**Kick-off: remote-controlled sweeper chassis**

We want to sell a bare, battery-electric, remote-controlled sweeper chassis to small builders. They add their own body, pick-up and bin, and answer to their customers for repairs. Yards, markets and car parks are swept on foot today, and a ride-on machine costs too much there. Plan for 200 a year. It is a cheap product, and cost decides close calls.

**Work**
- Sweep a path at least 1.5 m wide and bring the litter to the builder's pick-up in the middle.
- The pick-up is 500 mm wide and 250 mm high and works between the rear wheels. Behind it hangs a bin 500 mm wide and 300 mm long, which comes up through the chassis.
- Carry 160 kg of body and litter.
- Run at 6 km/h on the straight, and climb 15 % ramps for short spells.
- Turn round between walls 5 m apart.
- Sweep for an hour on a charge. The depots' chargers are 48 V.

**Brushes**
- Follow uneven ground, and go on working through 30 mm of bristle wear without adjustment.
- Give way when they meet a post or kerb, and return by themselves.
- Lift at least 50 mm clear for travel.

**Limits**
- At most 2.4 m long, 1.9 m wide and 0.9 m high, brushes included, for trailers, gates and the body's hood.
- At most 250 kg with battery, for a tail lift.
- Rain, dust and hosing down.

**Safety and repair**
- Nobody rides on it. It must stop, and hold on the ramp, if radio or power is lost.
- Emergency stops to ISO 13850, at least 600 mm above the floor.
- Wearing parts come from ordinary trade suppliers and are changed with hand tools.

We are a small sheet-metal and welding shop. Press tools and moulds won't pay at this number, and welded frames come out a millimetre or two off, so the design must live with that.

# The design

**Keeping the middle open**

The pick-up decides the layout. It needs 500 by 250 mm between the rear wheels, just where a driven axle would lie. I reckon on 206 kg of chassis and 160 kg of payload, with about 1,600 N on the front and 1,000 N on each rear wheel if the payload's centre is near the middle of the deck, doubled over bumps.

A live axle at wheel height puts a gear case in the litter's way. Hub motors leave the space free, but need two motors and two controllers, and a bad bearing takes a motor out with it. So I put one bought tricycle differential axle on top of the deck and run a 428 chain down to each wheel. Each wheel turns on a 25 mm bolt held from one side by a hanger. At 2,000 N, 73 mm from its support, and 200 N sideways at the floor, the bolt sees 146 + 36 = 182 N·m, or 119 MPa. Between the bolts' ends 564 mm stays free, and the gussets leave 500 mm clear up to 316 mm. The deck's rear notch is 600 by 335 mm for the bin.

For turning, I compare four wheels with one steered front wheel. Four wheels at 35° of lock need about 5.9 m over the front brushes. A single wheel at 65° turns about a point 0.53 m from the centre line and needs 4.2 m. Three wheels it is, although they tip more easily. The control board therefore holds the sideways pull to 0.2 g: 3.7 km/h at full lock is 1.03² / 0.53 = 2 m/s².

The frame could be plain plate. An 8 mm plate weighs about 100 kg and is a quarter as stiff as two 40 × 40 × 2.5 rails. A 3 mm deck with folded skirts on those rails and six cross members weighs about 70 kg. With the whole 3,590 N spread between the axles, the rails alone see 3,590 × 1,172 / 8 = 526 N·m, about 64 MPa.

**Four brushes on two shafts**

One front pair of 470 mm brushes reaches 1.7 m, but its inner tips are 770 mm apart, too wide for the pick-up. A single pair covering everything would be 630 mm across and clumsy to fold. I add a middle pair, whose inner tips are 446 mm apart. Each brush has a 48 V, 120 W gear motor that gives 7 N·m at 120 rpm.

Fixed brush heights would need resetting with wear. Instead, each arm turns freely on a cross shaft and only lies on a lift pin. Lowered, the brush stands on the floor by its own weight. The front pins can drop 5° past first contact, which is 52 mm at the tufts. A relief spring takes part of each front arm's weight, leaving an estimated 35 N on the brush and 600 N on the actuator, both still to be tested. The 12 V actuators give 750 N, and their screws hold without power.

The front brushes stand outside the deck, so each arm folds 90° back about an upright pin. A damped gas spring holds it out with 21 N·m, so a post straight ahead of the motor, 152 mm from the pin, folds it at about 140 N.

**Torque for driving and steering**

On the ramp the machine needs 3,590 × (0.15 + 0.03) = 646 N, or 116 N·m at the 180 mm wheel radius. The axle's 800 W motor and 30:1 gears give 69 N·m continuously and 170 N·m at peak. On the flat 19 N·m is enough. At 3,000 rpm that ratio gives 6.8 km/h.

Turning the laden front tyre on the spot takes about 0.7 × 1,600 N × 30 mm = 34 N·m. A linear actuator on a lever loses more than half its lever arm at 65°, so I use a car's column steering unit, 18:1, rated 40 and peak 60 N·m. At 80 % efficiency the peak asks 4.2 N·m of its motor, about 76 A, which the 80 A driver gives for seconds only. The stem's neck, 14.6 mm across, then sees 98 MPa. The stem runs in two taper roller bearings set by one locknut. The worm doesn't lock itself, so the front wheel is free when power is off.

**Made in a welding shop**

At 200 a year, laser cutting, folding, sawn tube and turning suit us, with no press tools. Most brackets and frame tubes are S235. The arms' square tubes up to the swing pins, the fork, lifters and wheel hangers are S355, and the stem is 42CrMo4. All four sprockets are alike, in C45.

Weld scatter is taken up where it matters. The pillow blocks have slotted feet, the steering gear floats on its plate before it is tightened, and the axle's feet slide in slotted uprights, and jack screws beside them tension the chains. The gear's float is only 1 mm each way, so its plate's 10 mm holes must become 12 mm, with washers, for welds 2 mm off.

**Power, stops and cables**

A 48 V, 30 Ah battery feeds the drives through a fuse and contactor, and the controls through a fuse and the key switch. Converters supply 12 V for steering and controls. Most of the electrics sit in a sealed steel tub under a cover that carries no wiring. The battery stands on the cover and comes off first.

The brake is spring-applied, with a disc on each half shaft, so loss of radio or power puts it on. In the rear skirts the stop buttons would sit at 390 mm, 210 mm too low, so each stands at 625 mm in a 60 × 60 × 3 tube post welded to a rear corner of the deck. Its leads come up inside, and a plastic plug shuts the top. Brush leads drop through the deck to the arms, and the front ones cross the swing pins close to their axes.

**Order of work**

Weld and paint the frame; fit switches and lamps; hang the rear wheels; fit shafts and actuators from below and arms from the sides; then steering, axle, chains with their guards, and the rest of the electrics. The stop posts are plugged last. A rear wheel drops out with its hub once its chain is opened and its bolt drawn. A brush comes off with three bolts.

**Check against the brief**

- Sweeping width: met with new brushes. The lowest tufts are 1.60 m apart and the tips 1.71 m. After 30 mm of wear the lowest are 1.47 m apart, so the front pair must stand further out.
- Litter into the pick-up: to be tested on real dirt. The middle pair's inner tips, 509 mm apart once so worn, must move inward.
- Pick-up and bin space: met, with the sizes above.
- 160 kg: met when spread: bumps double the rails' 64 MPa to 128, under S235's 235. All of it on a 100 mm square is estimated at 180 MPa and needs a test; doubled, that is past yield, so a bearer must lead such loads to the rails. A full bin hangs behind the rear axle and lightens the front wheel, so the builder must keep the load's centre forward; how far is to be tested.
- Speed: met, 6.8 km/h.
- Ramp: the torque is there. How long the motor bears it, and whether the brake stops and holds the machine, is to be tested. A leak in the one brake circuit frees both wheels, so each caliper needs its own spring.
- Turning: met, 4.2 m.
- One hour: about 21 A on the flat gives 1.4 h; to be tested. The charging lead is fused at 5 A; whether the depots' chargers suit it and a lithium pack must be asked.
- Wear: met, 44 mm in front and more in the middle. Uneven ground: the arms float; to be tested.
- Lift: met, 63 mm at the middle pair and 80 mm in front. If one arm jams, its lifter comes close to yielding: to be tested.
- Size: met, 2.17 × 1.71 × 0.80 m, and 1.79 m wide while both arms fold.
- Mass: estimated at 206 kg. It could come out nearer 235, still inside the limit; to be weighed.
- Giving way: met only for knocks from ahead. The guard stands ahead of its pin, so a purely sideways push doesn't fold it. The middle brushes have no guard or swing. Backing into a post loads the stop directly, and at peak drive, with the post behind the guard, the stop tab would bend. The front stops must become springs stronger than the gas springs, so that such pushes swing the arm forward. For that, the front wall of each arm's sleeve, which now strikes the arm after 3° (2 mm of play, 41 mm inboard of the pin), must be cut back, and the gas springs, which have only 3 mm of stroke left that way, must be re-hung with more. The middle arms need sprung pins too; the travel of both has to be worked out. Beyond about 55° of fold, front and middle tufts mingle; whether the gas spring, down to about 7 N·m at 90°, still brings the arm back is to be tested.
- Emergency stops: height met, 625 mm, on posts at the deck's rear corners. The builder's body must leave them free to reach; the socket in the stop circuit is for any on the body itself. Still to be settled for ISO 13850: latching, yellow background, a stop on the transmitter, and a circuit to at least PL c.
- Rain and hosing: sealed tub and cable entries; to be tested. Motors, actuators and steering driver stand outside; their suppliers must confirm that they bear water and dust.
- Repair: missed in part. Chains, bearings, wheels and brushes are trade parts, but sprockets and brake discs are our own. The hubs must be redrawn to take stock sprockets and discs, whose bores and bolt circles have yet to be chosen. The pressed-in bearings come out with a drift or a hand-screwed puller, and both are hand tools.
- Cost: not costed.

Two more dangers are ours to remove. On the deck the upper sprockets would turn in the open until the body covers them, so a guard of 2 mm steel stands over each: a folded strip between two side plates, held by two screws. Its inner plate straddles the hub and leaves 15 mm for tensioning the chain, and a sill on the deck narrows the gap beneath. Up to about 35 mm still stays open between sill and hub, enough for a finger to reach the chain, so a plate in two halves, screwed to the inner plate in upright slots, must close the opening round the hub and be reset with the chain. Below the deck each chain is still open toward the pick-up and needs a second guard. And because the brakes act through the chains, a broken chain leaves only one braked wheel: the discs and calipers must move to the wheel hubs, and their room beside the pick-up has to be worked out together with that of the lower guards, which need the same place. The model below still lacks every change called for here, and no chassis may be sold until it has them all.

design.py (build123d, millimetres) builds the pieces and their assembly, and ends with product, the parts list, where each made piece names the folder of its shop programs. Its other words: bodies: what moves as one, the first standing still; joins: how the copies of a body hold; joints: a tree, each at 0 in the pose drawn; stops: copies that meet at the end of a range; loops: pins that close a linkage; couples: gears, screws, belts and cables; rolls: how it runs on the floor; springs: their two ends; cables: drawn only; order: each copy with the way it comes from, and how far; show: about six seconds of the product at work; along: threaded on before the wire is fixed; carries: the load of its use; yearly: how many are made in a year; spec: the ratings, loads, sizes and flows of such a product; drives: what moves each axis; tools: tool points with their payload. Part 1 of 4:

FILE: design.py
"""Remote-control sweeper chassis: three wheels, four disc brushes. The origin is on the floor under the front skirt; +y is rearward, +x the vehicle's left."""

import functools
from math import acos, asin, atan2, cos, degrees, hypot, pi, radians, sin, tan

from build123d import *


SIDES = RIGHT, LEFT = -1, 1
PAIRS = FRONT, MIDDLE = 0, 1  # of brushes
CLEAR = {3: 3.4, 4: 4.5, 5: 5.5, 6: 6.6, 8: 9, 10: 11, 12: 13}  # clearance holes, ISO 273
PITCH = {3: 0.5, 4: 0.7, 5: 0.8, 6: 1, 8: 1.25, 10: 1.5, 12: 1.75, 16: 2, 20: 2.5}
BEARING = {608: (8, 22, 7), 6000: (10, 26, 8), 6003: (17, 35, 10), 6203: (17, 40, 12), 6204: (20, 47, 14), 6205: (25, 52, 15), 6207: (35, 72, 17)}  # bore, outside, width
TAPER = {30206: (30, 62, 17.25, 16, 14), 32004: (20, 42, 15, 15, 12)}  # ISO 355: bore, outside, width, cone, cup
LEAD_IN = 0.5
WELD_GAP = 0.3  # round a bar or tube that is welded into a hole
CORNER_GAP = 0.5  # stays open in the folded corners of deck and cover
EDGE_BREAK = 0.3  # on the cut edges of pieces too large to tumble

# Deck
DECK_W, DECK_L, DECK_TOP, DECK_T, SKIRT = 1000, 1780, 440, 3, 105
DECK_UNDER = DECK_TOP - DECK_T
NOTCH_W, NOTCH_Y = 600, 1445  # the bin's place
SLOT_X, SLOT_Y, SLOT_L, SLOT_W = 244, 163, 90, 30  # clears the lift lever at both ends of its stroke
CHAIN_HOLE_Y, CHAIN_HOLE_D = 1310, 36
DROP_HOLE, LOOP_HOLE, LIFT_HOLE, STOP_HOLE = (408, 915, 40), (445, 1062, 32), (-167, 353, 14), (432, 1686, 40)  # x, y, diameter
PAIRED_HOLES = [STOP_HOLE, LOOP_HOLE, (457, 1203, 10), DROP_HOLE]
SINGLE_HOLES = [(-384, 199, 25), (-476, 981, 12), (-423, 1741, 8), (109, 240, 12), LIFT_HOLE, (-122, 1425, 10)]
LEAD_HOLE_D = 12  # behind each lamp
LOOM_HOLE, AERIAL_AT, AERIAL_M = (100, 1105, 22), (20, 1105), 6.35  # SMA, 1/4-36; both behind the case
SWITCH_X, SWITCH_Z, SWITCH_D = 398, 390, 22  # in the rear skirts: the key, and a socket for the body's stop buttons
STOP_Z, STOP_POST, STOP_POST_L = 625, 60, 225  # a stop button in a square post at each rear corner, over its lead hole

# Frame of square tube under the deck
TUBE, TUBE_WALL, TUBE_R = 40, 2.5, 5
RAIL_X, RAIL_GAP = 340, 8
RAIL_L, RAIL_Z = DECK_L - 2 * RAIL_GAP, DECK_UNDER - TUBE / 2
RAIL_OUT, RAIL_UNDER = RAIL_X + TUBE / 2, DECK_UNDER - TUBE
CROSS_L = 2 * RAIL_X - TUBE
REAR_Y, REAR_R, REAR_W, REAR_X = 1350, 180, 80, 445  # tyre 3.00-8
CROSS_YS = (70, 280, 560, 840, 1255, REAR_Y)
HANGER_W, HANGER_WALL, HANGER_R, HANGER_BELOW = 80, 4, 8, 40
HANGER_L = RAIL_UNDER - REAR_R + HANGER_BELOW
GUSSET_W, GUSSET_H, GUSSET_T = 120, 160, 5

# Mudguards
GUARD_L, GUARD_H, GUARD_RETURN, GUARD_T, GUARD_Z = 400, 270, 100, 2, 125
ARCH_L, ARCH_H, ARCH_R = 344, 208, 120

# Chain drive: 428 chain, ISO 606 08B rollers. A guard covers it on the deck; below the deck it is still open
CHAIN_P, ROLLER_D, CHAIN_INNER, CHAIN_OUTER, CHAIN_PLATE_H, CHAIN_LINKS = 12.7, 8.51, 7.75, 15, 11.6, 100
TEETH, SPROCKET_T, SPROCKET_D, SEAT_R, SEAT_ANGLE, FLANK_R, RELIEF_H, RELIEF_W = 40, 7.2, 167, 4.35, 134, 50, 6, 1.6  # tooth form and side relief to ISO 606
PITCH_R = CHAIN_P / 2 / sin(pi / TEETH)
CHAIN_SPAN = (CHAIN_LINKS - TEETH) * CHAIN_P / 2
CHAIN_X, AXLE_Y = 387, 1292
CHAIN_LEAN = asin((REAR_Y - AXLE_Y) / CHAIN_SPAN)
AXLE_Z = REAR_R + CHAIN_SPAN * cos(CHAIN_LEAN)
PILOT_D, FLANGE_D, FLANGE_T, STUD_PCD, STUDS = 64, 124, 10, 100, 4
SPROCKET_IN, SPROCKET_OUT = CHAIN_X - SPROCKET_T / 2, CHAIN_X + SPROCKET_T / 2
CHAIN_GUARD_X, CHAIN_GUARD_Y, CHAIN_GUARD_W, CHAIN_GUARD_L, CHAIN_GUARD_H, CHAIN_GUARD_T, CHAIN_GUARD_FOOT = 398, 1302, 56, 220, 225, 2, 30  # inside sizes
YOKE_W, YOKE_TOP, SILL_L, SILL_H = 132, 198, 116, 38  # the opening clears the hub at both ends of the axle's travel

# Rear hubs on two 6205 bearings. Turned pieces are lists of (diameter, length)
HUB_X, HUB_L, RIM_T = 372, 80, 4
REAR_HUB = [(PILOT_D, SPROCKET_OUT - HUB_X), (FLANGE_D, FLANGE_T), (PILOT_D, HUB_X + HUB_L - SPROCKET_OUT - FLANGE_T)]
REAR_HUB_BORE = [(51.98, 15), (46, HUB_L - 30), (51.98, 15)]  # M7
REAR_SPACER, REAR_SPACER_BORE = [(33, HUB_L - 30)], [(25.2, HUB_L - 30)]
BOSS_D, BOSS_L = 40, 60
AXLE_BOSS, AXLE_BOSS_BORE = [(BOSS_D, BOSS_L - 4), (33, 4)], [(25.2, BOSS_L)]
BOLT_THREAD, BOLT_HEAD, BOLT_FLATS, BOLT_FLAT_L = 32, 12, 27, 9
REAR_AXLE = [(20, BOLT_THREAD), (24.97, BOSS_L + HUB_L - 2), (33, BOLT_HEAD)]
REAR_AXLE_X = HUB_X - BOSS_L + 2 - BOLT_THREAD

# Differential axle, a bought tricycle unit
FINAL_M, FINAL_Z, FIRST_M, FIRST_Z = 2, (14, 77), 1, (17, 93)
LAY_UP = FINAL_M * sum(FINAL_Z) / 2
MOTOR_UP = LAY_UP + FIRST_M * sum(FIRST_Z) / 2
CASE_LOBES = [(0, 86), (LAY_UP, 56), (MOTOR_UP, 44)]  # height over the axle, radius
CASE_ROOM, CASE_WALL, CASE_END = 22, 5, 61
CASE_BOLTS = [(h, s * w) for h, w in ((-62, 68), (20, 90), (96, 66), (160, 48)) for s in SIDES]
AXLE_TUBE_D, AXLE_END, AXLE_BEARING_X = 50, 324, 300
MOTOR_X, MOTOR_L, MOTOR_D, MOTOR_FIN_D, MOTOR_FINS, COWL_L, STATOR_D, STATOR_L, ROTOR_D = 45, 92, 134, 150, 24, 45, 122, 56, 68
MOTOR_BOLT_R, MOTOR_BOLT_ANGLES, COWL_T, COWL_SCREW_Z, COWL_SCREW_ANGLES = 70, (-110, -40, 40, 110), 1.5, 9, (-90, 0, 90, 180)
SIDE_TEETH, PLANET_TEETH, DIFF_R = 14, 10, 39
CALIPER_LEAN, CALIPER_BOLTS, CALIPER_X, BRACKET_T = 15, [(62, -26), (62, 26)], 308, 8
DISC_X, DISC_T, DISC_D, DISC_PILOT, DISC_PCD, DISC_VENTS = 333, 4, 180, 44, 60, 12
DRIVE_HUB = [(DISC_PILOT, DISC_T), (76, SPROCKET_IN - FLANGE_T - DISC_X - DISC_T), (FLANGE_D, FLANGE_T), (PILOT_D, 10)]
DRIVE_HUB_L = sum(length for _, length in DRIVE_HUB)
DRIVE_HUB_BORE, DISC_THREAD = [(20, DRIVE_HUB_L)], 20
DRIVE_KEY, DRIVE_KEY_L, DRIVE_KEY_X, DRIVE_KEYWAY = 6, 40, 363, 12.8  # DIN 6885

# Axle mounts
UPRIGHT_X, UPRIGHT_W, UPRIGHT_L, UPRIGHT_H, UPRIGHT_WALL = 272, 50, 100, 88, 3
UPRIGHT_SLOT_Z, UPRIGHT_SLOT_L = 52, 36
FOOT_L, FOOT_W, FOOT_H, FOOT_BOLTS, FOOT_THREAD, FOOT_CLAMP_THREAD = 93.4, 35, 50, 70, 22, 28
PAD_T, PAD_DROP = 8, 31
FOOT_TOP, FOOT_CLAMP = AXLE_Z - PAD_DROP, 36
JACK_X, JACK_D, JACK_H = 211, 22, 55

# Steering
STEER_Y, STEER_LOCK, TRAIL = 158, 65, 20
FRONT_R, FRONT_W, FRONT_HUB_W = 140, 85, 70
FORK_T, FORK_BEND, FORK_INNER, FORK_TOP, FORK_LEG, CROWN_W, FORK_HOLE = 10, 15, 162, 340, 195, 80, 17.3
HEAD_Z, HEAD_TOP, HEAD_D, HEAD_LOWER_D, UPPER_CUP_Z, LOWER_CONE_Z, SEAL_W = 349, 505, 48, 70, 470, 357, 7
HEAD_TUBE = [(HEAD_LOWER_D, DECK_TOP - HEAD_Z), (HEAD_D, HEAD_TOP - DECK_TOP)]
HEAD_TUBE_BORE = [(61.95, LOWER_CONE_Z + 17.25 - HEAD_Z), (54, 5.75), (37, UPPER_CUP_Z - LOWER_CONE_Z - 23), (41.96, HEAD_TOP - UPPER_CUP_Z)]
STEM_Z, STEM_THREAD = FORK_TOP - FORK_T, 12
SPLINE_D, SPLINE_M, SPLINE_TEETH, SPLINE_ANGLE, SPLINE_L, SPLINE_PLAY = 17, 0.5, 32, 25, 30, 0.04  # on stem and steering shaft
NECK_D, NECK_L, NECK_R = 14.6, 7, 2  # the hob runs out in it
STEM = [(30, FORK_T), (38, LOWER_CONE_Z - FORK_TOP), (29.98, 18), (28, 92), (19.98, 17 + STEM_THREAD), (SPLINE_D - SPLINE_PLAY, 49)]  # both cones slide on, and the locknut sets them
JOINT_Z, JOINT_L, JOINT_D, JOINT_BOLT, PINCH_OUT, PINCH_W = 520, 102, 28, 15, 13.5, 22
STOP_R, STOP_D, STOP_L = 55, 16, 62
STOP_ANGLE = STEER_LOCK + 2 * degrees(asin(STOP_D / 2 / STOP_R))
DOUBLER_W, DOUBLER_T = 236, 10
TOWER_T, TOWER_OUTLINE = 10, [(-115, -56), (-32, -56), (30, -36), (94, 22), (60, 104), (-65, 104), (-115, 45)]
TOWER_BOLTS = [(-100, 22), (74, 26), (-50, 86), (45, 86)]
POST, POST_WALL, POST_L, POST_X, POST_Y = 50, 2.5, 195, -70, -23
GEAR_Z, PLATE_T, PLATE_X, PLATE_Y, PLATE_HOLE, GEAR_PILOT, GEAR_FLOAT = DECK_TOP + TOWER_T + POST_L, 6, 64, (-56, 64), 50, 44, 1
FRONT_AXLE_THREAD = 26
FRONT_AXLE = [(16, FRONT_AXLE_THREAD), (16.96, FORK_INNER + 2 * FORK_T - 3), (16, FRONT_AXLE_THREAD)]
FRONT_AXLE_L = sum(length for _, length in FRONT_AXLE)
FRONT_SPACER, FRONT_SPACER_BORE = [(24, FRONT_HUB_W - 24)], [(17.2, FRONT_HUB_W - 24)]

# Steering gear, a bought column unit
GEAR_TURN, GEAR_R, GEAR_H, CAP_R, CAP_H, GEAR_BOLT_R, GEAR_BOLT_START = 22, 48, 88, 27, 112, 53, -150
WORM_M, WORM_STARTS, WORM_TEETH, WORM_D, WORM_Z = 2, 2, 36, 16, 42
WORM_OFFSET = (WORM_M * WORM_TEETH + WORM_D) / 2
WORM_BEARINGS, BELL_END, CAN_D, CAN_L, BELL_RIBS = (-30, 24), 122, 76, 108, ((56, 49), (66, 56), (76, 63), (86, 70))
DRIVER_AT, DRIVER_SIZE, DRIVER_SCREWS = (34, 366), (74, 42, 128), 66

# Brush lift. Each pair has a cross shaft and an actuator. Its two arms turn freely on the shaft and lie on its lift pins, so each lowered brush
# stands on the floor by its weight, follows the ground and its own wear, and rides up at a knock. Sizes in twos are for the front and the middle pair
LIFT_Z, LIFT_TILTS = 236, (-7, 6)
LIFT_TOUCH = 11.2  # degrees down to the floor for the front pair, which then leans 4 forward
SHAFT_D, SHAFT_WALL, SHAFT_END = 25, 4, 137
SHAFT_GROUND, SHAFT_CHAMFER = SHAFT_D - 0.05, 0.4  # slides in bearings, bushes and collars
BLOCK_H, BLOCK_L, BLOCK_W, BLOCK_FOOT, BLOCK_BOLTS = 29, 112, 20, 12, 90  # self-aligning pillow block KP005, with slotted feet
INSERT_D, INSERT_IN, INSERT_OUT, INSERT_SCREW = 32, 20, 12, 15  # its inner ring, which a set screw locks to the shaft
LEVER_IN, LUG_BELOW = 31, 60
LUG_XS, LUG_YS, LUG_FACES = (SLOT_X + LEVER_IN, RAIL_X), (CROSS_YS[1], CROSS_YS[3]), (1, -1)
LUG_L = RAIL_UNDER - LIFT_Z + LUG_BELOW
LIFT_YS = [y + way * (TUBE / 2 + BLOCK_H) for y, way in zip(LUG_YS, LUG_FACES)]
LIFT_BOSS_D, LIFT_BOSS_L, LIFT_BOSS_OUT, LIFT_BUSH = 35, 104, 14, (SHAFT_D + 0.1, 28, 21, 35)  # a bush is (bore, seat, length, flange)
COLLAR_D, COLLAR_W, COLLAR_OUT = 40, 16, 120  # DIN 705; set to the arm
ARM, CRANK_X, CRANK_L = 30, 344, 329
LIFT_PIN_D, LIFT_PIN_L, LIFT_PIN_AHEAD = 16, 140, 110
LIFT_PIN_AT = (-LIFT_PIN_AHEAD, -(ARM + LIFT_PIN_D) / 2)
LEVER_T, LEVER_W, LEVER_HUB, LEVER_KNEE, LEVER_UP, LEVER_LEAN, LEVER_HOLES, LEVER_HOLE_D = 8, 22, 22, (-161, 145), 179, 18, (149, 169), 7
ACTUATOR_L, STROKE, EYE_R, ACTUATOR_SIDES = 205, 30, 110, (LEFT, RIGHT)
ANCHOR_Y, ANCHOR_Z, ANCHOR_T, ANCHOR_EYE, CLEVIS, CLEVIS_HOLE = CROSS_YS[2], 372, 6, 11, 20, 8.2
UP_STOP, UP_STOP_WALL, UP_STOP_L = 20, 2, 100
UP_STOPS = ((CRANK_X, 30, RAIL_UNDER), (RAIL_OUT + UP_STOP / 2, 512, DECK_UNDER))  # under the rail and beside it
SPRING_TAB_T, SPRING_TAB_W, SPRING_TAB_HOLE, SPRING_TAB_EYE = 6, 16, 8.4, 12
RELIEF_AHEAD, SPRING_D, SPRING_WIRE, SPRING_COILS, SPRING_STRETCH = 85, 24, 3, 17, 17  # it leaves about 35 N on a front brush
HOOK_AT = SPRING_TAB_EYE + 2.2  # where the hook's wire bears in the tab's hole

# Swing arms. A front brush folds right back beside the deck; a gas spring holds it out with 21 N m, and damps its return on to a rubber buffer
SWING_X, SWING, ARM_NOSE, SWING_BOSS_D = 478, 90, 16.5, 22
BUSH_D, BUSH_FLANGE = 12, 1.5
SWING_BUSH = (BUSH_D, 16, 12, 20)
SLEEVE, SLEEVE_WALL, SLEEVE_TAIL, SLEEVE_REACH, SLEEVE_CUT = 40, 3, 41, 202, 22
PIN_M, PIN_THREAD, PIN_WASHER, PIN_HEAD, PIN_FLATS, PIN_FLAT_L = 8, 14, 2, 5, 17, 4  # the washer sits on the shoulder and covers the run-out
SWING_PIN = [(PIN_M, PIN_THREAD), (BUSH_D - 0.05, SLEEVE + 0.3), (20, PIN_HEAD)]
STRUT_ON_SLEEVE, STRUT_ON_CRANK, STRUT_D, STRUT_TUBE, BALL_D, BALL_H = 48, 154, 18, 112, 13, 16  # from the swing pin; ball studs DIN 71803
TAB_X, TAB_T, TAB_W, STOP_OUT, STOP_SCREW_M, STOP_SCREW_L, BUFFER_L = -54, 10, 24, 60, 12, 120, 8
STOP_SCREW_X = TAB_X - 2
BACKSTOP_T, BACKSTOP_FACE = 6, (70, 95)  # along the folded sleeve
ARM_PLATE_T, ARM_PLATE_FROM, ARM_PLATE_TO, ARM_PLATE_TOP, ARM_PLATE_LOW, ARM_PLATE_RETURN = 6, 87, 214, 72, 60, 42
RING_D, RING_WALL, RING_R, RING_SWEEP, RING_AT = 19, 3, 152, 276, (46, -42, 104)

# Brush units. Heights are from the top of the brush disc
FRONT_BRUSH_X, FRONT_BRUSH_DROP, BRUSH_CAMBER = 630, 57, 5
MID_BRUSH_X, MID_REACH = 440, 352
BRUSH_D, BRUSH_H, BRUSH_DISC_D, BRUSH_DISC_T, BRUSH_WEB, TUFTS = 470, 120, 256, 16, 8, 72
BRUSH_PCD, BRUSH_PILOT, BRUSH_KEY, BRUSH_KEYWAY = 50, 28, 5, 9.8  # DIN 6885
BRUSH_HUB_SINK, BRUSH_HUB = 5, [(BRUSH_PILOT, 5), (66, 8), (36, 14)]
BRUSH_HUB_BORE = [(15, sum(length for _, length in BRUSH_HUB))]
SHELF_Z, SHELF_T, SHELF_BACK, SHELF_FRONT, SHELF_W, SHELF_TOP, SHELF_BOLTS = 26, 5, 72, 47, 104, 148, (90, 116)
SHELF_SET, SHELF_WASHER = 20, 1.6  # a slot keeps a worn brush at its working lean
CHEEK_TOP, CHEEK_NOSE = 92, 58
GEARHEAD, GEARHEAD_H, GEARHEAD_PCD, GEARHEAD_PILOT, BRUSH_MOTOR_D, BRUSH_MOTOR_H = 90, 45, 104, 36, 80, 110  # 90 mm frame
GEARHEAD_Z, SPINDLE_AT = SHELF_Z + SHELF_T, (0, -18)  # the shaft of a 5GU gearhead stands 18 off its centre
MID_HANGER_T, MID_HANGER_R, MID_HANGER_H, MID_HANGER_AHEAD, MID_HANGER_BACK, MID_HANGER_OUT = 6, 10, 104, 25, 62, 95
MID_DROP = (LIFT_Z - 0.1 - (MID_REACH + BRUSH_D / 2) * sin(radians(LIFT_TILTS[MIDDLE]))) / cos(radians(LIFT_TILTS[MIDDLE])) - BRUSH_H
MID_ARM_L = MID_REACH - MID_HANGER_BACK - MID_HANGER_T

# Lamps
LAMP_X, LAMP_Z, LAMP_W, LAMP_H, LAMP_DEEP, LAMP_FIXING, LAMP_FIXING_UP = 360, 375, 222, 112, 30, 150, 10
LENS_AT, LENS_W, LENS_H, LED_PITCH, AMBER_AT, AMBER_W, AMBER_H = -30, 128, 80, (34, 36), 82, 38, 62
BEZEL_SCREWS = [(x, s * 44) for x in (-98, 88) for s in SIDES]
MARKER_Y, MARKER_Z, MARKER_L, MARKER_H, MARKER_BASE, MARKER_FIXING = 195, 392, 165, 58, 8, 110

# Control case and battery
BOX_X, BOX_Y, BOX_W, BOX_L, BOX_H, BOX_T = -38, 845, 385, 400, 98, 2
BOX_TOP, BOX_SCREW_Z, BOX_SCREWS = DECK_TOP + BOX_H, 70, 300
BOX_RELIEF, BOX_NOTCH = 5, 5  # the side walls clear the chassis's welds, and the end walls the grommets
CHASSIS_T, CHASSIS_GAP, CLINCH_D, CLINCH_HOLE = 1.5, 2, 7.9, 5.4  # a sealed tub under the cover, which has no wiring and lifts off
GASKET_W, GASKET_T, GASKET_SQUEEZE = 10, 5, 1.5
CHASSIS_W, CHASSIS_L, CHASSIS_H = BOX_W - 2 * (BOX_T + CHASSIS_GAP), BOX_L - 2 * (BOX_T + CHASSIS_GAP + CHASSIS_T), BOX_H - BOX_T - GASKET_T + GASKET_SQUEEZE
CHASSIS_TOP = DECK_TOP + CHASSIS_T
PORT_W, PORT_H, PORT_Z, PORT_X, LANE_PITCH = 76, 44, 58, 138, (12, 11)
LANES = {  # a tight way for each cable through the front (0) or rear (1) grommet: port, across, up, diameter
    "plus": (0, -1, 0, 8), "minus": (0, 0, 1, 8), "steering supply": (0, 2, 1, 11), "steering": (0, 2, 0, 5), "angle": (0, 2, -1, 4), "front lift": (0, 0, -1, 5),
    "right front brush": (0, 1, -1, 6), "left front brush": (0, 1, 0, 6), "right lamps": (0, -2, 1, 5), "left lamps": (0, 1, 1, 5),
    "phase 1": (1, 2, 1, 7), "phase 2": (1, 1, 1, 7), "phase 3": (1, 0, 1, 7), "hall": (1, -1, 1, 5), "brake": (1, -2, 1, 5), "middle lift": (1, 0, 0, 5),
    "right middle brush": (1, 2, 0, 6), "left middle brush": (1, -2, 0, 6),
    "stop out": (1, 2, -1, 3), "aerial": (1, 1, -1, 3), "stop back": (1, 0, -1, 3), "key out": (1, -1, -1, 3), "key back": (1, -2, -1, 3),
}
BATTERY_X, BATTERY_W, BATTERY_L, BATTERY_H = -62, 205, 220, 182
BATTERY_EAR, BATTERY_EAR_T, BATTERY_EAR_HOLE = 16, 2, 11  # two ears go over studs in plain sight, and only one way round
BATTERY_EARS = [(-60, BATTERY_L / 2 + BATTERY_EAR), (BATTERY_W / 2 + BATTERY_EAR, -30)]
BATTERY_GLAND, HANDLE_AT, HANDLE_SCREWS = (-76, 150), (-16, 12), (76, 40)
BOARD_AT, BOARD_L, BOARD_W, BOARD_T, STANDOFF_D, STANDOFF_H = (15, 720), 150, 100, 1.6, 4.2, 10
BOARD_HOLES = [(x, y) for x in (-70, 0, 70) for y in (-45, 45)]
MODULES = {  # x, y, length, width, height, turn, terminals
    "Main fuse": (-190, 745, 56, 26, 20, 90, 3),
    "Contactor": (-190, 860, 60, 50, 40, 90, 4),
    "Precharge relay": (-132, 860, 56, 36, 22, 90, 3),
    "Branch fuses": (-84, 860, 64, 26, 20, 90, 4),
    "Traction controller": (-108, 985, 190, 90, 42, 0, 8),
    "Drive converter": (75, 958, 110, 76, 36, 0, 4),
    "Control converter": (118, 830, 56, 50, 22, 90, 4),
    "Front brush driver": (18, 812, 100, 56, 26, 0, 5),
    "Middle brush driver": (18, 880, 100, 56, 26, 0, 5),
    "Receiver": (122, 720, 46, 26, 14, 90, 2),
}
SOCKETS = {  # on the control board
    "angle": (-56, -41), "steering": (-43, -41), "right lamps": (-28, -41), "left lamps": (-14, -41), "front lift": (14, -41), "middle lift": (32, -41), "stop": (54, -41),
    "traction": (-55, 41), "receiver": (-39.5, 41), "contactor": (-28, 41), "precharge": (-14, 41), "front brushes": (13, 41), "middle brushes": (28, 41), "brake": (42, 41), "supply": (56, 41),
}
EAR, EAR_T, TERMINAL_H = 14, 3, 10
PLUG_L, PLUG_POLES = 41, 16
BRAKE_AT, BRAKE_FIXING = (-106, 1165), (-42, 200)


# Sketches and features that many pieces share

def contour(steps, way=1):
    """The (radius, z) corners along a stepped outside (way 1) or bore (way -1), with a lead-in on each free edge."""
    points, z = [], 0
    for k, (d, length) in enumerate(steps):
        r = d / 2
        free = [not 0 <= n < len(steps) or way * (d - steps[n][0]) > 2 * LEAD_IN for n in (k - 1, k + 1)]
        points += [(r - way * LEAD_IN, z), (r, z + LEAD_IN)] if free[0] else [(r, z)]
        z += length
        points += [(r, z - LEAD_IN), (r - way * LEAD_IN, z)] if free[1] else [(r, z)]
    return points


def outline(points, plane=Plane.XY):
    """A polygon on a plane; a third number rounds that corner."""
    face = Face(Wire.make_polygon([(p[0], p[1], 0) for p in points]))
    for x, y, radius in (p for p in points if len(p) == 3):
        face = face.fillet_2d(radius, [min(face.vertices(), key=lambda v: hypot(v.X - x, v.Y - y))])
    return plane * (face if face.normal_at().Z > 0 else -face)


def half_section(points):
    return outline(points, Plane.XZ)


def stepped(outside, bore=None):
    """The half section of a turned piece."""
    points = contour(outside)
    return half_section(points + (contour(bore, -1)[::-1] if bore else [(0, points[-1][1]), (0, 0)]))


def belted(circles, plane=Plane.XY):
    """The outline drawn tight round circles (x, y, radius), which are listed anticlockwise."""
    runs = []
    for (x0, y0, r0), (x1, y1, r1) in zip(circles, circles[1:] + circles[:1]):
        a = atan2(y1 - y0, x1 - x0) - acos((r0 - r1) / hypot(x1 - x0, y1 - y0))
        runs.append((Vector(x0 + r0 * cos(a), y0 + r0 * sin(a)), Vector(x1 + r1 * cos(a), y1 + r1 * sin(a))))
    edges = []
    for (start, end), (following, _) in zip(runs, runs[1:] + runs[:1]):
        edges += [Edge.make_line(start, end), Edge.make_tangent_arc(end, end - start, following)]
    return plane * Face(Wire(edges))


def box_section(w, h, wall, radius):
    with BuildSketch() as sketch:
        RectangleRounded(w, h, radius)
        RectangleRounded(w - 2 * wall, h - 2 * wall, radius - wall, mode=Mode.SUBTRACT)
    return sketch.sketch


def fold(at, out, up, t, radius, leg=0):
    """The section of a square bend. It starts at a point on the sheet's inner face, runs out, and turns away from up into a straight leg."""
    with BuildSketch(Plane(at, x_dir=out, z_dir=Vector(out).cross(Vector(up)))) as sketch:
        with Locations((0, -radius)):
            Circle(radius + t)
            Circle(radius, mode=Mode.SUBTRACT)
            Rectangle(radius + t, radius + t, align=Align.MIN, mode=Mode.INTERSECT)
        if leg:
            with Locations((radius, -radius)):
                Rectangle(t, leg, align=(Align.MIN, Align.MAX))
    return sketch.sketch


def break_edges(part, t, size, relief=0, round_holes=True):
    """Chamfers both sides of a folded sheet's cut faces, which are those no wider than it is thick. Edges up to the length relief lie inside the folded corners, and stay square."""
    if size:
        cut = part.faces().filter_by(lambda face: 2 * face.area < t * sum(edge.length for edge in face.edges()))
        sides = {edge for face in part.faces() - cut for edge in face.edges()}
        chamfer([edge for edge in cut.edges() if edge in sides and edge.length > relief and (round_holes or not edge.is_closed)], size)


def polar(radius, angle):
    return radius * cos(radians(angle)), radius * sin(radians(angle))


def circle_of(diameter, count, start=45):
    return [polar(diameter / 2, start + 360 * k / count) for k in range(count)]


def corners(width, length):
    return [(a * width / 2, b * length / 2) for a in SIDES for b in SIDES]


def rod(d, z0, z1, at=((0, 0),), plane=Plane.XY, mode=Mode.ADD):
    """Round bosses from z0 to z1 over a plane."""
    with Locations(*[plane.location * Pos(x, y, (z0 + z1) / 2) for x, y in at]):
        Cylinder(d / 2, abs(z1 - z0), mode=mode)


def holes(d, z0, z1, at=((0, 0),), plane=Plane.XY):
    rod(d, z0, z1, at, plane, Mode.SUBTRACT)


def pad(w, h, radius, z0, z1, at=((0, 0),), plane=Plane.XY, mode=Mode.ADD):
    """Blocks with round corners from z0 to z1 over a plane."""
    with BuildSketch(plane.offset(min(z0, z1))) as sketch:
        with Locations(*at):
            RectangleRounded(w, h, radius) if radius else Rectangle(w, h)
    extrude(sketch.sketch, abs(z1 - z0), mode=mode)


def pocket(w, h, radius, z0, z1, at=((0, 0),), plane=Plane.XY):
    pad(w, h, radius, z0, z1, at, plane, Mode.SUBTRACT)


def toothed(count, flank, start=0):
    """The corners of a wheel; flank is (radius, share of the pitch that the tooth fills), from root to tip."""
    pitch = 360 / count
    side = [(r, -share / 2) for r, share in flank] + [(r, share / 2) for r, share in flank[::-1]]
    return [polar(r, start + (k + a) * pitch) for k in range(count) for r, a in side]


def gear_flank(module, count):
    r = module * count / 2
    base = r * cos(radians(20))
    involute = lambda radius: tan(acos(min(base / radius, 1))) - acos(min(base / radius, 1))
    radii = (r - 1.25 * module, r, r + 0.8 * module) if count < 20 else (r - 1.25 * module, r + 0.8 * module)
    return [(radius, 0.42 + (involute(r) - involute(radius)) * count / pi) for radius in radii]


# Frame

def make_deck(edge_break=EDGE_BREAK):
    """Underside at z = 0. The skirts fold down; the front and rear ones close the corners."""
    edge, leg = 2 * DECK_T, SKIRT - 2 * DECK_T
    half, tail, middle = DECK_W / 2 - edge, (DECK_W - NOTCH_W) / 2 - edge, -DECK_T - (leg + 1) / 2
    with BuildPart() as part:
        extrude(outline([(-half, edge), (half, edge), (half, DECK_L - edge), (NOTCH_W / 2, DECK_L - edge), (NOTCH_W / 2, NOTCH_Y, 10),
                         (-NOTCH_W / 2, NOTCH_Y, 10), (-NOTCH_W / 2, DECK_L - edge), (-half, DECK_L - edge)]), DECK_T)
        extrude(fold((0, edge, 0), (0, -1, 0), (0, 0, 1), DECK_T, DECK_T, 1), half, both=True)
        pad(DECK_W, leg - 1, 0, 0, -DECK_T, [(0, middle)], Plane.XZ)
        for s in SIDES:
            extrude(fold((s * half, DECK_L / 2, 0), (s, 0, 0), (0, 0, 1), DECK_T, DECK_T, 1), DECK_L / 2 - edge, both=True)
            pad(DECK_L - 2 * (DECK_T + CORNER_GAP), leg - 1, 0, s * (DECK_W / 2 - DECK_T), s * DECK_W / 2, [(DECK_L / 2, middle)], Plane.YZ)
            extrude(fold((s * (half - tail / 2), DECK_L - edge, 0), (0, 1, 0), (0, 0, 1), DECK_T, DECK_T, 1), tail / 2, both=True)
            pad(tail + edge, leg - 1, 0, DECK_T - DECK_L, -DECK_L, [(s * (DECK_W + NOTCH_W) / 4, middle)], Plane.XZ)
        with BuildSketch():
            chain_holes = [(CHAIN_X, CHAIN_HOLE_Y + s * round(PITCH_R / cos(CHAIN_LEAN)), CHAIN_HOLE_D) for s in SIDES]
            for x, y, d in SINGLE_HOLES + [(s * x, y, d) for x, y, d in PAIRED_HOLES + chain_holes for s in SIDES] + [(0, STEER_Y, HEAD_LOWER_D + 12), LOOM_HOLE, (*AERIAL_AT, AERIAL_M + 0.25)]:
                with Locations((x, y)):
                    Circle(d / 2)
            with Locations(*[(s * SLOT_X, SLOT_Y) for s in SIDES]):
                RectangleRounded(SLOT_W, SLOT_L, 8)
        extrude(amount=DECK_T, mode=Mode.SUBTRACT)
        holes(CLEAR[10], 0, DECK_T, [(x, STEER_Y + y) for x, y in TOWER_BOLTS])
        holes(CLEAR[6], 0, DECK_T, DRIVER_FEET + BRAKE_FEET + GUARD_FEET)
        lamp_z, marker_z = LAMP_Z + LAMP_FIXING_UP - DECK_UNDER, MARKER_Z - DECK_UNDER
        holes(CLEAR[6], 0, -DECK_T, [(s * LAMP_X + k * LAMP_FIXING / 2, lamp_z) for s in SIDES for k in SIDES], Plane.XZ)
        holes(LEAD_HOLE_D, 0, -DECK_T, [(s * (LAMP_X + AMBER_AT / 2), lamp_z) for s in SIDES], Plane.XZ)
        holes(CLEAR[5], -DECK_W / 2, DECK_W / 2, [(MARKER_Y + k * MARKER_FIXING / 2, marker_z) for k in SIDES], Plane.YZ)
        holes(LEAD_HOLE_D, -DECK_W / 2, DECK_W / 2, [(MARKER_Y, marker_z)], Plane.YZ)
        holes(SWITCH_D + 0.4, DECK_T - DECK_L, -DECK_L, [(s * SWITCH_X, SWITCH_Z - DECK_UNDER) for s in SIDES], Plane.XZ)
        break_edges(part, DECK_T, edge_break, relief=DECK_T / 2)
    return part.part


def make_rail():
    with BuildPart() as part:
        extrude(box_section(TUBE, TUBE, TUBE_WALL, TUBE_R), RAIL_L)
    return part.part


def make_cross_member():
    with BuildPart() as part:
        extrude(box_section(TUBE, TUBE, TUBE_WALL, TUBE_R), CROSS_L)
    return part.part


def make_wheel_hanger():
    with BuildPart() as part:
        extrude(box_section(TUBE, HANGER_W, HANGER_WALL, HANGER_R), HANGER_L)
        holes(BOSS_D + WELD_GAP, -TUBE, TUBE, [(0, HANGER_BELOW)], Plane.YZ)
    return part.part


def make_gusset():
    with BuildPart() as part:
        extrude(outline([(0, 10), (10, 0), (GUSSET_W, 0), (GUSSET_W, 12), (12, GUSSET_H), (0, GUSSET_H)]), GUSSET_T)
    return part.part


def make_mudguard(edge_break=EDGE_BREAK):
    """The arch lies on z = 0; the front and rear walls fold in."""
    half = GUARD_L / 2 - 2 * GUARD_T
    with BuildPart() as part:
        extrude(outline([(-half, 0), (-ARCH_L / 2, 0), (-ARCH_L / 2, ARCH_H, ARCH_R), (ARCH_L / 2, ARCH_H, ARCH_R), (ARCH_L / 2, 0), (half, 0), (half, GUARD_H), (-half, GUARD_H)]), GUARD_T)
        for s in SIDES:
            extrude(fold((s * half, GUARD_H / 2, 0), (s, 0, 0), (0, 0, 1), GUARD_T, GUARD_T, GUARD_RETURN), GUARD_H / 2, both=True)
        break_edges(part, GUARD_T, edge_break)
    return part.part


def make_upright():
    with BuildPart() as part:
        extrude(box_section(UPRIGHT_W, UPRIGHT_L, UPRIGHT_WALL, 2 * UPRIGHT_WALL), UPRIGHT_H)
        with BuildSketch(Plane.XZ):
            with Locations((0, UPRIGHT_SLOT_Z)):
                SlotOverall(UPRIGHT_SLOT_L, CLEAR[10], rotation=90)
        extrude(amount=UPRIGHT_L, both=True, mode=Mode.SUBTRACT)
    return part.part


def make_jack_post():
    with BuildPart() as part:
        Cylinder(JACK_D / 2, JACK_H, align=(Align.CENTER, Align.CENTER, Align.MIN))
        holes(12, 0, JACK_H)
    return part.part


def make_stop_post():
    """The stop button sits in its rear wall, which is as thick as the deck; the leads come up inside."""
    with BuildPart() as part:
        extrude(box_section(STOP_POST, STOP_POST, DECK_T, 2 * DECK_T), STOP_POST_L)
        holes(SWITCH_D + 0.4, DECK_T - STOP_POST / 2, -STOP_POST / 2, [(0, STOP_Z - DECK_TOP)], Plane.XZ)
    return part.part


def make_post_cap():
    """Its head lies above z = 0."""
    inner = STOP_POST - 2 * DECK_T + 0.04
    with BuildPart() as part:
        pad(STOP_POST, STOP_POST, 2 * DECK_T, 0, 3)
        fillet(part.edges().group_by(Axis.Z)[-1], 1.5)
        pad(inner, inner, DECK_T, -12, 0)
    return part.part


def make_axle_foot():
    """Top at z = 0; it slides in the upright."""
    with BuildPart() as part:
        pad(FOOT_W, FOOT_L, 0, -FOOT_H, 0)
        holes(8, -FOOT_THREAD, 0, [(0, s * FOOT_BOLTS / 2) for s in SIDES])
        for s in SIDES:
            holes(10, s * FOOT_L / 2, s * (FOOT_L / 2 - FOOT_CLAMP_THREAD), [(0, -FOOT_CLAMP)], Plane.XZ)
    return part.part


# Rear wheels and chains

def make_turned(outside, bore=None):
    with BuildPart() as part:
        revolve(stepped(outside, bore), Axis.Z)
    return part.part


def make_headed_pin(steps, flats, flat_length):
    """A shouldered pin with two spanner flats on its head."""
    top, head = sum(length for _, length in steps), steps[-1][0]
    with BuildPart() as part:
        revolve(stepped(steps), Axis.Z)
        pocket(head, head, 0, top - flat_length, top, [(0, s * (flats + head) / 2) for s in SIDES])
    return part.part


def make_axle_boss():
    return make_turned(AXLE_BOSS, AXLE_BOSS_BORE)


def make_rear_axle():
    return make_headed_pin(REAR_AXLE, BOLT_FLATS, BOLT_FLAT_L)


def make_rear_spacer():
    return make_turned(REAR_SPACER, REAR_SPACER_BORE)


def make_rear_hub():
    """The bolts that hold the sprocket are screwed into its flange, and stand out as fixed wheel studs."""
    with BuildPart() as part:
        revolve(stepped(REAR_HUB, REAR_HUB_BORE), Axis.Z)
        holes(10, 0, HUB_L, circle_of(STUD_PCD, STUDS))
    return part.part


def make_drive_hub():
    with BuildPart() as part:
        revolve(stepped(DRIVE_HUB, DRIVE_HUB_BORE), Axis.Z)
        holes(CLEAR[10], 0, DRIVE_HUB_L, circle_of(STUD_PCD, STUDS))
        holes(8, DISC_T, DISC_T + DISC_THREAD, circle_of(DISC_PCD, STUDS))
        pocket(DRIVE_KEYWAY, DRIVE_KEY, 0, 0, DRIVE_HUB_L, [(DRIVE_KEYWAY / 2, 0)])
    return part.part


def sprocket_tooth():
    """One tooth, from the bottom of a roller's seat to the next: seat, flank, tip, flank, seat."""
    roller, aside, tip_r = Vector(PITCH_R, 0), Vector(polar(1, 180 - SEAT_ANGLE / 2)), SPROCKET_D / 2
    centre = roller + aside * (SEAT_R + FLANK_R)
    tip = degrees(atan2(centre.Y, centre.X) - acos((tip_r ** 2 + centre.length ** 2 - FLANK_R ** 2) / (2 * tip_r * centre.length)))
    side = [Vector(PITCH_R - SEAT_R, 0), roller + aside * SEAT_R, Vector(polar(tip_r, tip))]
    return side + [Vector(p.X, -p.Y).rotate(Axis.Z, 360 / TEETH) for p in side[::-1]], [-SEAT_R, FLANK_R, tip_r, FLANK_R, -SEAT_R]


def side_relief(radius):
    """How much thinner each side of a sprocket is at that radius."""
    return RELIEF_W * (1 + (radius - SPROCKET_D / 2) / RELIEF_H)


def make_sprocket():
    points, radii = sprocket_tooth()
    with BuildPart() as part:
        with BuildSketch():
            with BuildLine():
                for k in range(TEETH):
                    turned = [p.rotate(Axis.Z, 360 * k / TEETH) for p in points]
                    for start, end, radius in zip(turned, turned[1:], radii):
                        RadiusArc(start, end, -radius)
            make_face()
        extrude(amount=SPROCKET_T)
        inner, outer = SPROCKET_D / 2 - RELIEF_H, SPROCKET_D / 2 + 1
        revolve(half_section([(0, 0), (inner, 0), (outer, side_relief(outer)), (outer, SPROCKET_T - side_relief(outer)), (inner, SPROCKET_T), (0, SPROCKET_T)]), Axis.Z, mode=Mode.INTERSECT)
        holes(PILOT_D + 0.2, 0, SPROCKET_T)
        holes(CLEAR[10], 0, SPROCKET_T, circle_of(STUD_PCD, STUDS))
    return part.part


def make_brake_disc():
    with BuildPart() as part:
        rod(DISC_D, 0, DISC_T)
        holes(DISC_PILOT + 0.4, 0, DISC_T)
        holes(CLEAR[8], 0, DISC_T, circle_of(DISC_PCD, STUDS))
        holes(7, 0, DISC_T, circle_of(DISC_D - 30, DISC_VENTS))
    return part.part


def make_chain():
    run, wrap = (CHAIN_LINKS - TEETH) // 2, TEETH // 2
    half = [Vector(PITCH_R, k * CHAIN_P) for k in range(run)] + [Vector(polar(PITCH_R, 360 * k / TEETH)) + Vector(0, CHAIN_SPAN) for k in range(wrap)]
    pins = half + [Vector(0, CHAIN_SPAN) - p for p in half]

    def edge(way):
        points = []
        for a, b in zip(pins, pins[1:] + pins[:1]):
            out = (b - a).normalized().cross(Vector(0, 0, way))
            points += [a + (b - a) * share + out * height / 2 for share, height in ((0.2, CHAIN_PLATE_H), (0.5, 7), (0.8, CHAIN_PLATE_H))]
        return Wire.make_polygon(points)

    plates = Face(edge(1), [edge(-1)])
    with BuildPart() as part:
        for s in SIDES:
            extrude(Pos(0, 0, s * CHAIN_INNER / 2) * plates, (CHAIN_OUTER - CHAIN_INNER) / 2, dir=(0, 0, s))
        rod(ROLLER_D, -CHAIN_INNER / 2, CHAIN_INNER / 2, [(p.X, p.Y) for p in pins])
    return part.part


def make_chain_guard():
    """A strip folded over the upper sprocket, with a foot at each end; the deck is z = 0 once it stands."""
    t, h, near = CHAIN_GUARD_T, CHAIN_GUARD_H, CHAIN_GUARD_L / 2
    far, end = near + t, near + t + CHAIN_GUARD_FOOT
    with BuildPart() as part:
        extrude(outline([(-end, 0), (-near, 0, 2 * t), (-near, h, t), (near, h, t), (near, 0, 2 * t), (end, 0),
                         (end, t), (far, t, t), (far, h + t, 2 * t), (-far, h + t, 2 * t), (-far, t, t), (-end, t)]), CHAIN_GUARD_W)
        holes(CLEAR[6], 0, -t, [(s * (far + CHAIN_GUARD_FOOT / 2), CHAIN_GUARD_W / 2) for s in SIDES], Plane.XZ)
    return part.part


def guard_side(opening):
    """A side plate of the chain guard, 1 mm clear of the deck, with an opening in its lower edge."""
    far, top = CHAIN_GUARD_L / 2 + CHAIN_GUARD_T, CHAIN_GUARD_H + CHAIN_GUARD_T
    return outline([(-far, 1), *opening, (far, 1), (far, top, 2 * CHAIN_GUARD_T), (-far, top, 2 * CHAIN_GUARD_T)])


def make_guard_cheek():
    """The outer side plate."""
    with BuildPart() as part:
        extrude(guard_side([]), CHAIN_GUARD_T)
    return part.part


def make_guard_yoke():
    """The inner side plate, which comes down astride the hub."""
    middle, half = AXLE_Y - CHAIN_GUARD_Y, YOKE_W / 2
    with BuildPart() as part:
        extrude(guard_side([(middle - half, 1), (middle - half, YOKE_TOP, half - 1), (middle + half, YOKE_TOP, half - 1), (middle + half, 1)]), CHAIN_GUARD_T)
    return part.part


def make_guard_sill():
    """It stands on the deck and narrows the yoke's opening under the hub; up to about 35 mm is still open."""
    with BuildPart() as part:
        pad(SILL_L, SILL_H, 0, 0, CHAIN_GUARD_T, [(0, SILL_H / 2)])
    return part.part


def make_tyre(radius, width, seat, blocks):
    """A solid tyre about z, with two zigzag grooves, notched shoulders and two ribs round each wall."""
    half, bead, depth = width / 2, width * 0.36, 4
    with BuildPart() as part:
        revolve(half_section([(seat, -bead), (seat + 14, -bead), (seat + 24, -half, 12), (radius, -half, 24), (radius, half, 24), (seat + 24, half, 12), (seat + 14, bead), (seat, bead)]), Axis.Z)
        step, cuts = pi * radius / blocks, []
        for k in range(2 * blocks):
            for s in SIDES:
                near, far = [s * (width * 0.14 + 3.5 * way) for way in ((1, -1) if k % 2 else (-1, 1))]
                plane = Plane((*polar(radius - depth, 180 * (k + 0.5) / blocks), 0), x_dir=(*polar(1, 180 * (k + 0.5) / blocks + 90), 0), z_dir=(*polar(1, 180 * (k + 0.5) / blocks), 0))
                a = step / 2 - 0.6
                notch = [(-a + 3, near + s * 3.4), (-a + 3, s * half), (-a, s * half)] if k % 2 else [(-a, near + s * 3)]
                cuts.append(outline([(-a, near), (a, far), (a, far + s * 3), *notch], plane))
        extrude(cuts, 2 * depth, mode=Mode.SUBTRACT)
        for s in SIDES:
            for r, z in ((radius - 27, half), (seat + 16, bead + 2.5)):
                revolve(half_section([(r - 2, s * (z - 4)), (r - 1, s * (z + 1.5)), (r + 1, s * (z + 1.5)), (r + 2, s * (z - 4))]), Axis.Z)
    return part.part


def rim_barrel(seat, width):
    """The half section of a wheel's barrel and its two lips."""
    bead = width * 0.36
    side = [(seat, bead), (seat + 12, bead), (seat + 12, bead + 3), (seat - 3, bead + 3)]
    return half_section([(r, -z) for r, z in side[::-1]] + side)


def make_rear_rim():
    """8 inch, dished; four holes on PCD 100."""
    face, seat = SPROCKET_OUT + FLANGE_T - REAR_X, 101.5
    with BuildPart() as part:
        revolve(rim_barrel(seat, REAR_W), Axis.Z)
        revolve(half_section([(PILOT_D / 2 + 0.2, face), (68, face), (seat - 1, -14), (seat - 1, -9), (66, face + RIM_T), (PILOT_D / 2 + 0.2, face + RIM_T)]), Axis.Z)
        holes(CLEAR[10], face, face + RIM_T, circle_of(STUD_PCD, STUDS))
    return part.part


def make_front_rim():
    """6 inch, with seats for two 6203 bearings."""
    half, seat, fit = FRONT_HUB_W / 2, 76, 39.98 / 2
    with BuildPart() as part:
        revolve(rim_barrel(seat, FRONT_W), Axis.Z)
        revolve(half_section([(fit, -half), (26, -half), (28, -8), (seat - 1, -3), (seat - 1, 3), (28, 8), (26, half), (fit, half), (fit, half - 12), (17, half - 12), (17, 12 - half), (fit, 12 - half)]), Axis.Z)
    return part.part


# Differential axle: z runs along the axle to the left, x points up

def make_gear_case(side):
    """One half of the split case. The left one is the motor's front shield too."""
    def lobes(less):
        (h0, r0), _, (h2, r2) = CASE_LOBES
        return belted([(h0, 0, r0 - less), (h2, 0, r2 - less)])

    lay, motor = [(LAY_UP, 0)], [(MOTOR_UP, 0)]
    with BuildPart() as part:
        extrude(lobes(0), CASE_ROOM + CASE_WALL, dir=(0, 0, side))
        rod(16, 0, side * 18, CASE_BOLTS)
        revolve(half_section([(0, 0), (58, 0), (58, side * 27), (48, side * 50), (54, side * 52), (54, side * CASE_END), (0, side * CASE_END)]), Axis.Z)
        rod(52, 0, side * 38, lay)
        if side == LEFT:
            rod(MOTOR_D, CASE_ROOM + CASE_WALL, MOTOR_X, motor)
            rod(18, MOTOR_X - 10, MOTOR_X, MOTOR_BOLTS)
        else:
            rod(60, 0, -32, motor)
            for start, end in ((0, LAY_UP), (LAY_UP, MOTOR_UP)):
                pad(end - start, 5, 0, 0, -35, [((start + end) / 2, 0)])
            for up, width in ((LAY_UP, 104), (MOTOR_UP, 82)):
                pad(5, width, 0, 0, -35, [(up, 0)])
            rod(14, MOTOR_UP + 40, MOTOR_UP + 50, [(0, -14)], Plane.YZ)  # breather
        extrude(lobes(CASE_WALL), CASE_ROOM, dir=(0, 0, side), mode=Mode.SUBTRACT)
        holes(86, 0, side * 43)
        holes(BEARING[6207][1], 0, side * CASE_END)
        holes(BEARING[6203][1], 0, side * (CASE_ROOM + BEARING[6203][2]), lay)
        holes(30, 0, side * (CASE_ROOM + BEARING[6203][2] + 1), lay)
        holes(8 if side == LEFT else CLEAR[8], 0, side * 18, CASE_BOLTS)
        if side == LEFT:
            holes(BEARING[6204][1], 0, MOTOR_X, motor)
            holes(CLEAR[8], MOTOR_X - 10, MOTOR_X, MOTOR_BOLTS)
            holes(17, CASE_ROOM, MOTOR_X - 10, MOTOR_BOLTS)
        else:
            holes(16, -18, -CASE_ROOM - CASE_WALL, CASE_BOLTS)
    return part.part


def make_axle_tube(side):
    """Flared to the gear case; it carries the mounting pad, the caliper's bracket and the outer bearing. z runs outward."""
    r, seat = AXLE_TUBE_D / 2, AXLE_BEARING_X
    with BuildPart() as part:
        pad(PAD_T, FOOT_L - 4, 0, UPRIGHT_X - FOOT_W / 2, UPRIGHT_X + FOOT_W / 2, [(PAD_T / 2 - PAD_DROP, 0)])
        holes(CLEAR[8], -PAD_DROP, PAD_T - PAD_DROP, [(s * FOOT_BOLTS / 2, UPRIGHT_X) for s in SIDES], Plane.YZ)
        leaning = Plane.XY.rotated((0, 0, side * CALIPER_LEAN))
        extrude(belted([(0, 0, 30), *[(x, y, 11) for x, y in CALIPER_BOLTS]], leaning.offset(CALIPER_X - BRACKET_T)), BRACKET_T)
        holes(CLEAR[8], CALIPER_X - BRACKET_T, CALIPER_X, CALIPER_BOLTS, leaning)
        revolve(half_section([(0, CASE_END), (54, CASE_END), (54, CASE_END + 7), (37, CASE_END + 7), (37, 95), (r, 150), (r, seat - 2), (31, seat - 2), (31, AXLE_END), (0, AXLE_END)]), Axis.Z)
        rod(12, CASE_END + 7, CASE_END + 12, circle_of(92, 4))
        revolve(half_section([(0, CASE_END), (33, CASE_END), (33, 95), (r - 3, 150), (r - 3, seat), (26, seat), (26, AXLE_END), (0, AXLE_END)]), Axis.Z, mode=Mode.SUBTRACT)
    return part.part


def cowl_screws(z):
    return [Plane((*polar(MOTOR_FIN_D / 2, angle), z + COWL_SCREW_Z), x_dir=(0, 0, 1), z_dir=(*polar(1, angle), 0)) for angle in COWL_SCREW_ANGLES]

def make_motor_housing():
    """Finned, with the rear shield, its bearing seat and the lugs for the cowl."""
    with BuildPart() as part:
        extrude(outline(toothed(MOTOR_FINS, [(MOTOR_D / 2, 0.4), (MOTOR_FIN_D / 2, 0.22)])), MOTOR_L)
        rod(18, 0, MOTOR_L, MOTOR_HOLES)
        for plane in cowl_screws(MOTOR_L):
            pad(2 * COWL_SCREW_Z, 8, 0, -COWL_T - 0.15, -14, plane=plane)
            holes(4, 0, -14, plane=plane)
        holes(STATOR_D, 0, MOTOR_L - 12)
        holes(BEARING[6203][1], 0, MOTOR_L)
        holes(8, 0, 20, MOTOR_HOLES)
    return part.part


def make_motor_cowl():
    r, t = MOTOR_FIN_D / 2, COWL_T
    with BuildPart() as part:
        revolve(half_section([(r - t, 0), (r, 0), (r, COWL_L, 18), (0, COWL_L), (0, COWL_L - t), (r - t, COWL_L - t, 18 - t)]), Axis.Z)
        holes(14, COWL_L - 2, COWL_L, circle_of(84, 12))
        for plane in cowl_screws(0):
            holes(CLEAR[4], 0, -2 * t, plane=plane)
    return part.part


def make_motor_stator():
    """Twelve wound poles."""
    with BuildPart() as part:
        rod(STATOR_D, 0, STATOR_L)
        rod(STATOR_D - 14, -8, STATOR_L + 6)
        holes(ROTOR_D + 1.5, -8, STATOR_L + 6)
        holes(9, -8, STATOR_L + 6, circle_of(88, 12))
    return part.part


def make_hall_board():
    with BuildPart() as part:
        rod(100, 0, 1.6)
        holes(50, 0, 1.6)
        pad(4, 4, 0, -3, 0, [polar(29, a) for a in (-60, 0, 60)])
    return part.part


def make_motor_rotor():
    """Shaft, first pinion, magnet drum and fan."""
    end = MOTOR_X + MOTOR_L
    with BuildPart() as part:
        extrude(outline(toothed(FIRST_Z[0], gear_flank(FIRST_M, FIRST_Z[0])), Plane.XY.offset(3)), 18)
        rod(20, 21, end - 12)
        rod(17, end - 12, end + 28)
        rod(ROTOR_D, MOTOR_X + 12, MOTOR_X + 12 + STATOR_L)
        extrude(outline(toothed(8, [(18, 0.3), (56, 0.06)]), Plane.XY.offset(end + 8)), 20)
    return part.part


def make_layshaft():
    end = CASE_ROOM + BEARING[6203][2]
    with BuildPart() as part:
        rod(17, -end, end)
        rod(22, -CASE_ROOM, CASE_ROOM)
        extrude(outline(toothed(FINAL_Z[0], gear_flank(FINAL_M, FINAL_Z[0]), 180 / FINAL_Z[0]), Plane.XY.offset(-21)), 22)
        extrude(outline(toothed(FIRST_Z[1], gear_flank(FIRST_M, FIRST_Z[1])), Plane.XY.offset(5)), 14)
    return part.part


def make_differential_case():
    """With the final gear, two windows and the cross pin."""
    side = [(DIFF_R, 24), (22, 40), (22, 44), (17.5, 44), (17.5, CASE_END), (11.1, CASE_END)]
    with BuildPart() as part:
        extrude(outline(toothed(FINAL_Z[1], gear_flank(FINAL_M, FINAL_Z[1])), Plane.XY.offset(-20)), 20)
        revolve(half_section([(r, -z) for r, z in side[::-1]] + side), Axis.Z)
        revolve(half_section([(0, -30), (20, -30), (30, -16), (30, 16), (20, 30), (0, 30)]), Axis.Z, mode=Mode.SUBTRACT)
        pocket(36, 2 * DIFF_R + 2, 0, 1, 24)
        rod(10, -DIFF_R + 4, DIFF_R - 4, plane=Plane.YZ)
    return part.part


def make_bevel_gear(count, mate, bore, start):
    """Its cone's apex is the origin."""
    cone = degrees(atan2(count, mate))
    heights = [distance * cos(radians(cone)) for distance in (17, 25)]
    with BuildPart() as part:
        loft([outline(toothed(count, [(h * tan(radians(cone - 8)), 0.5), (h * tan(radians(cone + 4)), 0.14)], start), Plane.XY.offset(h)) for h in heights], ruled=True)
        rod(2 * heights[1] * tan(radians(cone - 10)), heights[1], 29.8 if count > mate else 28)
        holes(bore, 0, 30)
    return part.part


def make_half_shaft():
    """Splined into its side gear; the hub is keyed on and drawn up by an M16 nut."""
    hub_end = DISC_X + DRIVE_HUB_L
    with BuildPart() as part:
        rod(16, 10, 30)
        rod(22, 30, AXLE_BEARING_X)
        rod(25, AXLE_BEARING_X, DISC_X)
        rod(19.98, DISC_X, hub_end - 2)
        rod(16, hub_end - 2, hub_end + 26)
        pocket(DRIVE_KEY, DRIVE_KEY_L, DRIVE_KEY / 2 - 0.01, 6.5, 11, [(0, DRIVE_KEY_X)], Plane.YZ)
    return part.part


def make_key(size, length):
    with BuildPart() as part:
        pad(size, length, size / 2 - 0.01, 0, size)
    return part.part


def make_caliper():
    """About the axle's centre, with z from the bracket outward."""
    disc = DISC_X - CALIPER_X
    with BuildPart() as part:
        pad(46, 78, 12, 8, 52, [(90, 0)])
        fillet(part.edges().filter_by(Plane.XY), 5)
        extrude(belted([(*CALIPER_BOLTS[0], 10), (90, 0, 20), (*CALIPER_BOLTS[1], 10)]), 14)
        rod(36, -6, 8, [(92, 0)])
        rod(12, 110, 122, [(0, 14)], Plane.YZ)  # banjo
        rod(7, 110, 126, [(-24, 16)], Plane.YZ)  # bleed nipple
        rod(12, 52, 55, [(100, s * 24) for s in SIDES])  # bridge bolts
        pocket(26, DISC_T + 10, 2, 104, 114, [(0, disc + DISC_T / 2 + 2)], Plane.YZ)  # pad window
        holes(DISC_D + 4, disc - 0.3, disc + DISC_T + 0.3)
        pocket(20, 90, 0, disc - 7, disc + DISC_T + 7, [(62, 0)])
        holes(8, 0, 14, CALIPER_BOLTS)
    return part.part


def make_brake_actuator():
    """Spring-applied master cylinder and its release motor, lying beside the valve block."""
    with BuildPart() as part:
        pad(BRAKE_FIXING[1] - BRAKE_FIXING[0] + 24, 56, 6, 0, 4, [(sum(BRAKE_FIXING) / 2, 0)])
        rod(30, 16, 80, [(0, 26)], Plane.YZ)
        rod(54, 80, 180, [(0, 29)], Plane.YZ)
        rod(34, 36, 72, [(52, 0)])
        holes(CLEAR[6], 0, 4, [(x, 0) for x in BRAKE_FIXING])
    return part.part


def make_brake_valve():
    with BuildPart() as part:
        pad(32, 26, 4, 4, 100)
        rod(13, -30, 30, [(0, 84)], Plane.YZ)
        rod(12, 100, 112)
    return part.part


# Steering

def make_head_doubler():
    front, back = CROSS_YS[0] + TUBE / 2 - STEER_Y, CROSS_YS[1] - TUBE / 2 - STEER_Y
    with BuildPart() as part:
        pad(DOUBLER_W, back - front, 4, 0, DOUBLER_T, [(0, (front + back) / 2)])
        holes(HEAD_LOWER_D + 0.4, 0, DOUBLER_T)
        holes(10, 0, DOUBLER_T, TOWER_BOLTS)
        holes(STOP_D + WELD_GAP, 0, DOUBLER_T, [polar(STOP_R, s * STOP_ANGLE) for s in SIDES])
    return part.part


def make_stop_pin():
    with BuildPart() as part:
        rod(STOP_D, 0, STOP_L)
    return part.part


def make_head_tube():
    return make_turned(HEAD_TUBE, HEAD_TUBE_BORE)


def make_tower_flange():
    with BuildPart() as part:
        extrude(outline([(x, y, 8) for x, y in TOWER_OUTLINE]), TOWER_T)
        holes(HEAD_D + WELD_GAP, 0, TOWER_T)
        holes(CLEAR[10], 0, TOWER_T, TOWER_BOLTS)
    return part.part


def make_steering_post():
    with BuildPart() as part:
        extrude(box_section(POST, POST, POST_WALL, 2 * POST_WALL), POST_L)
    return part.part
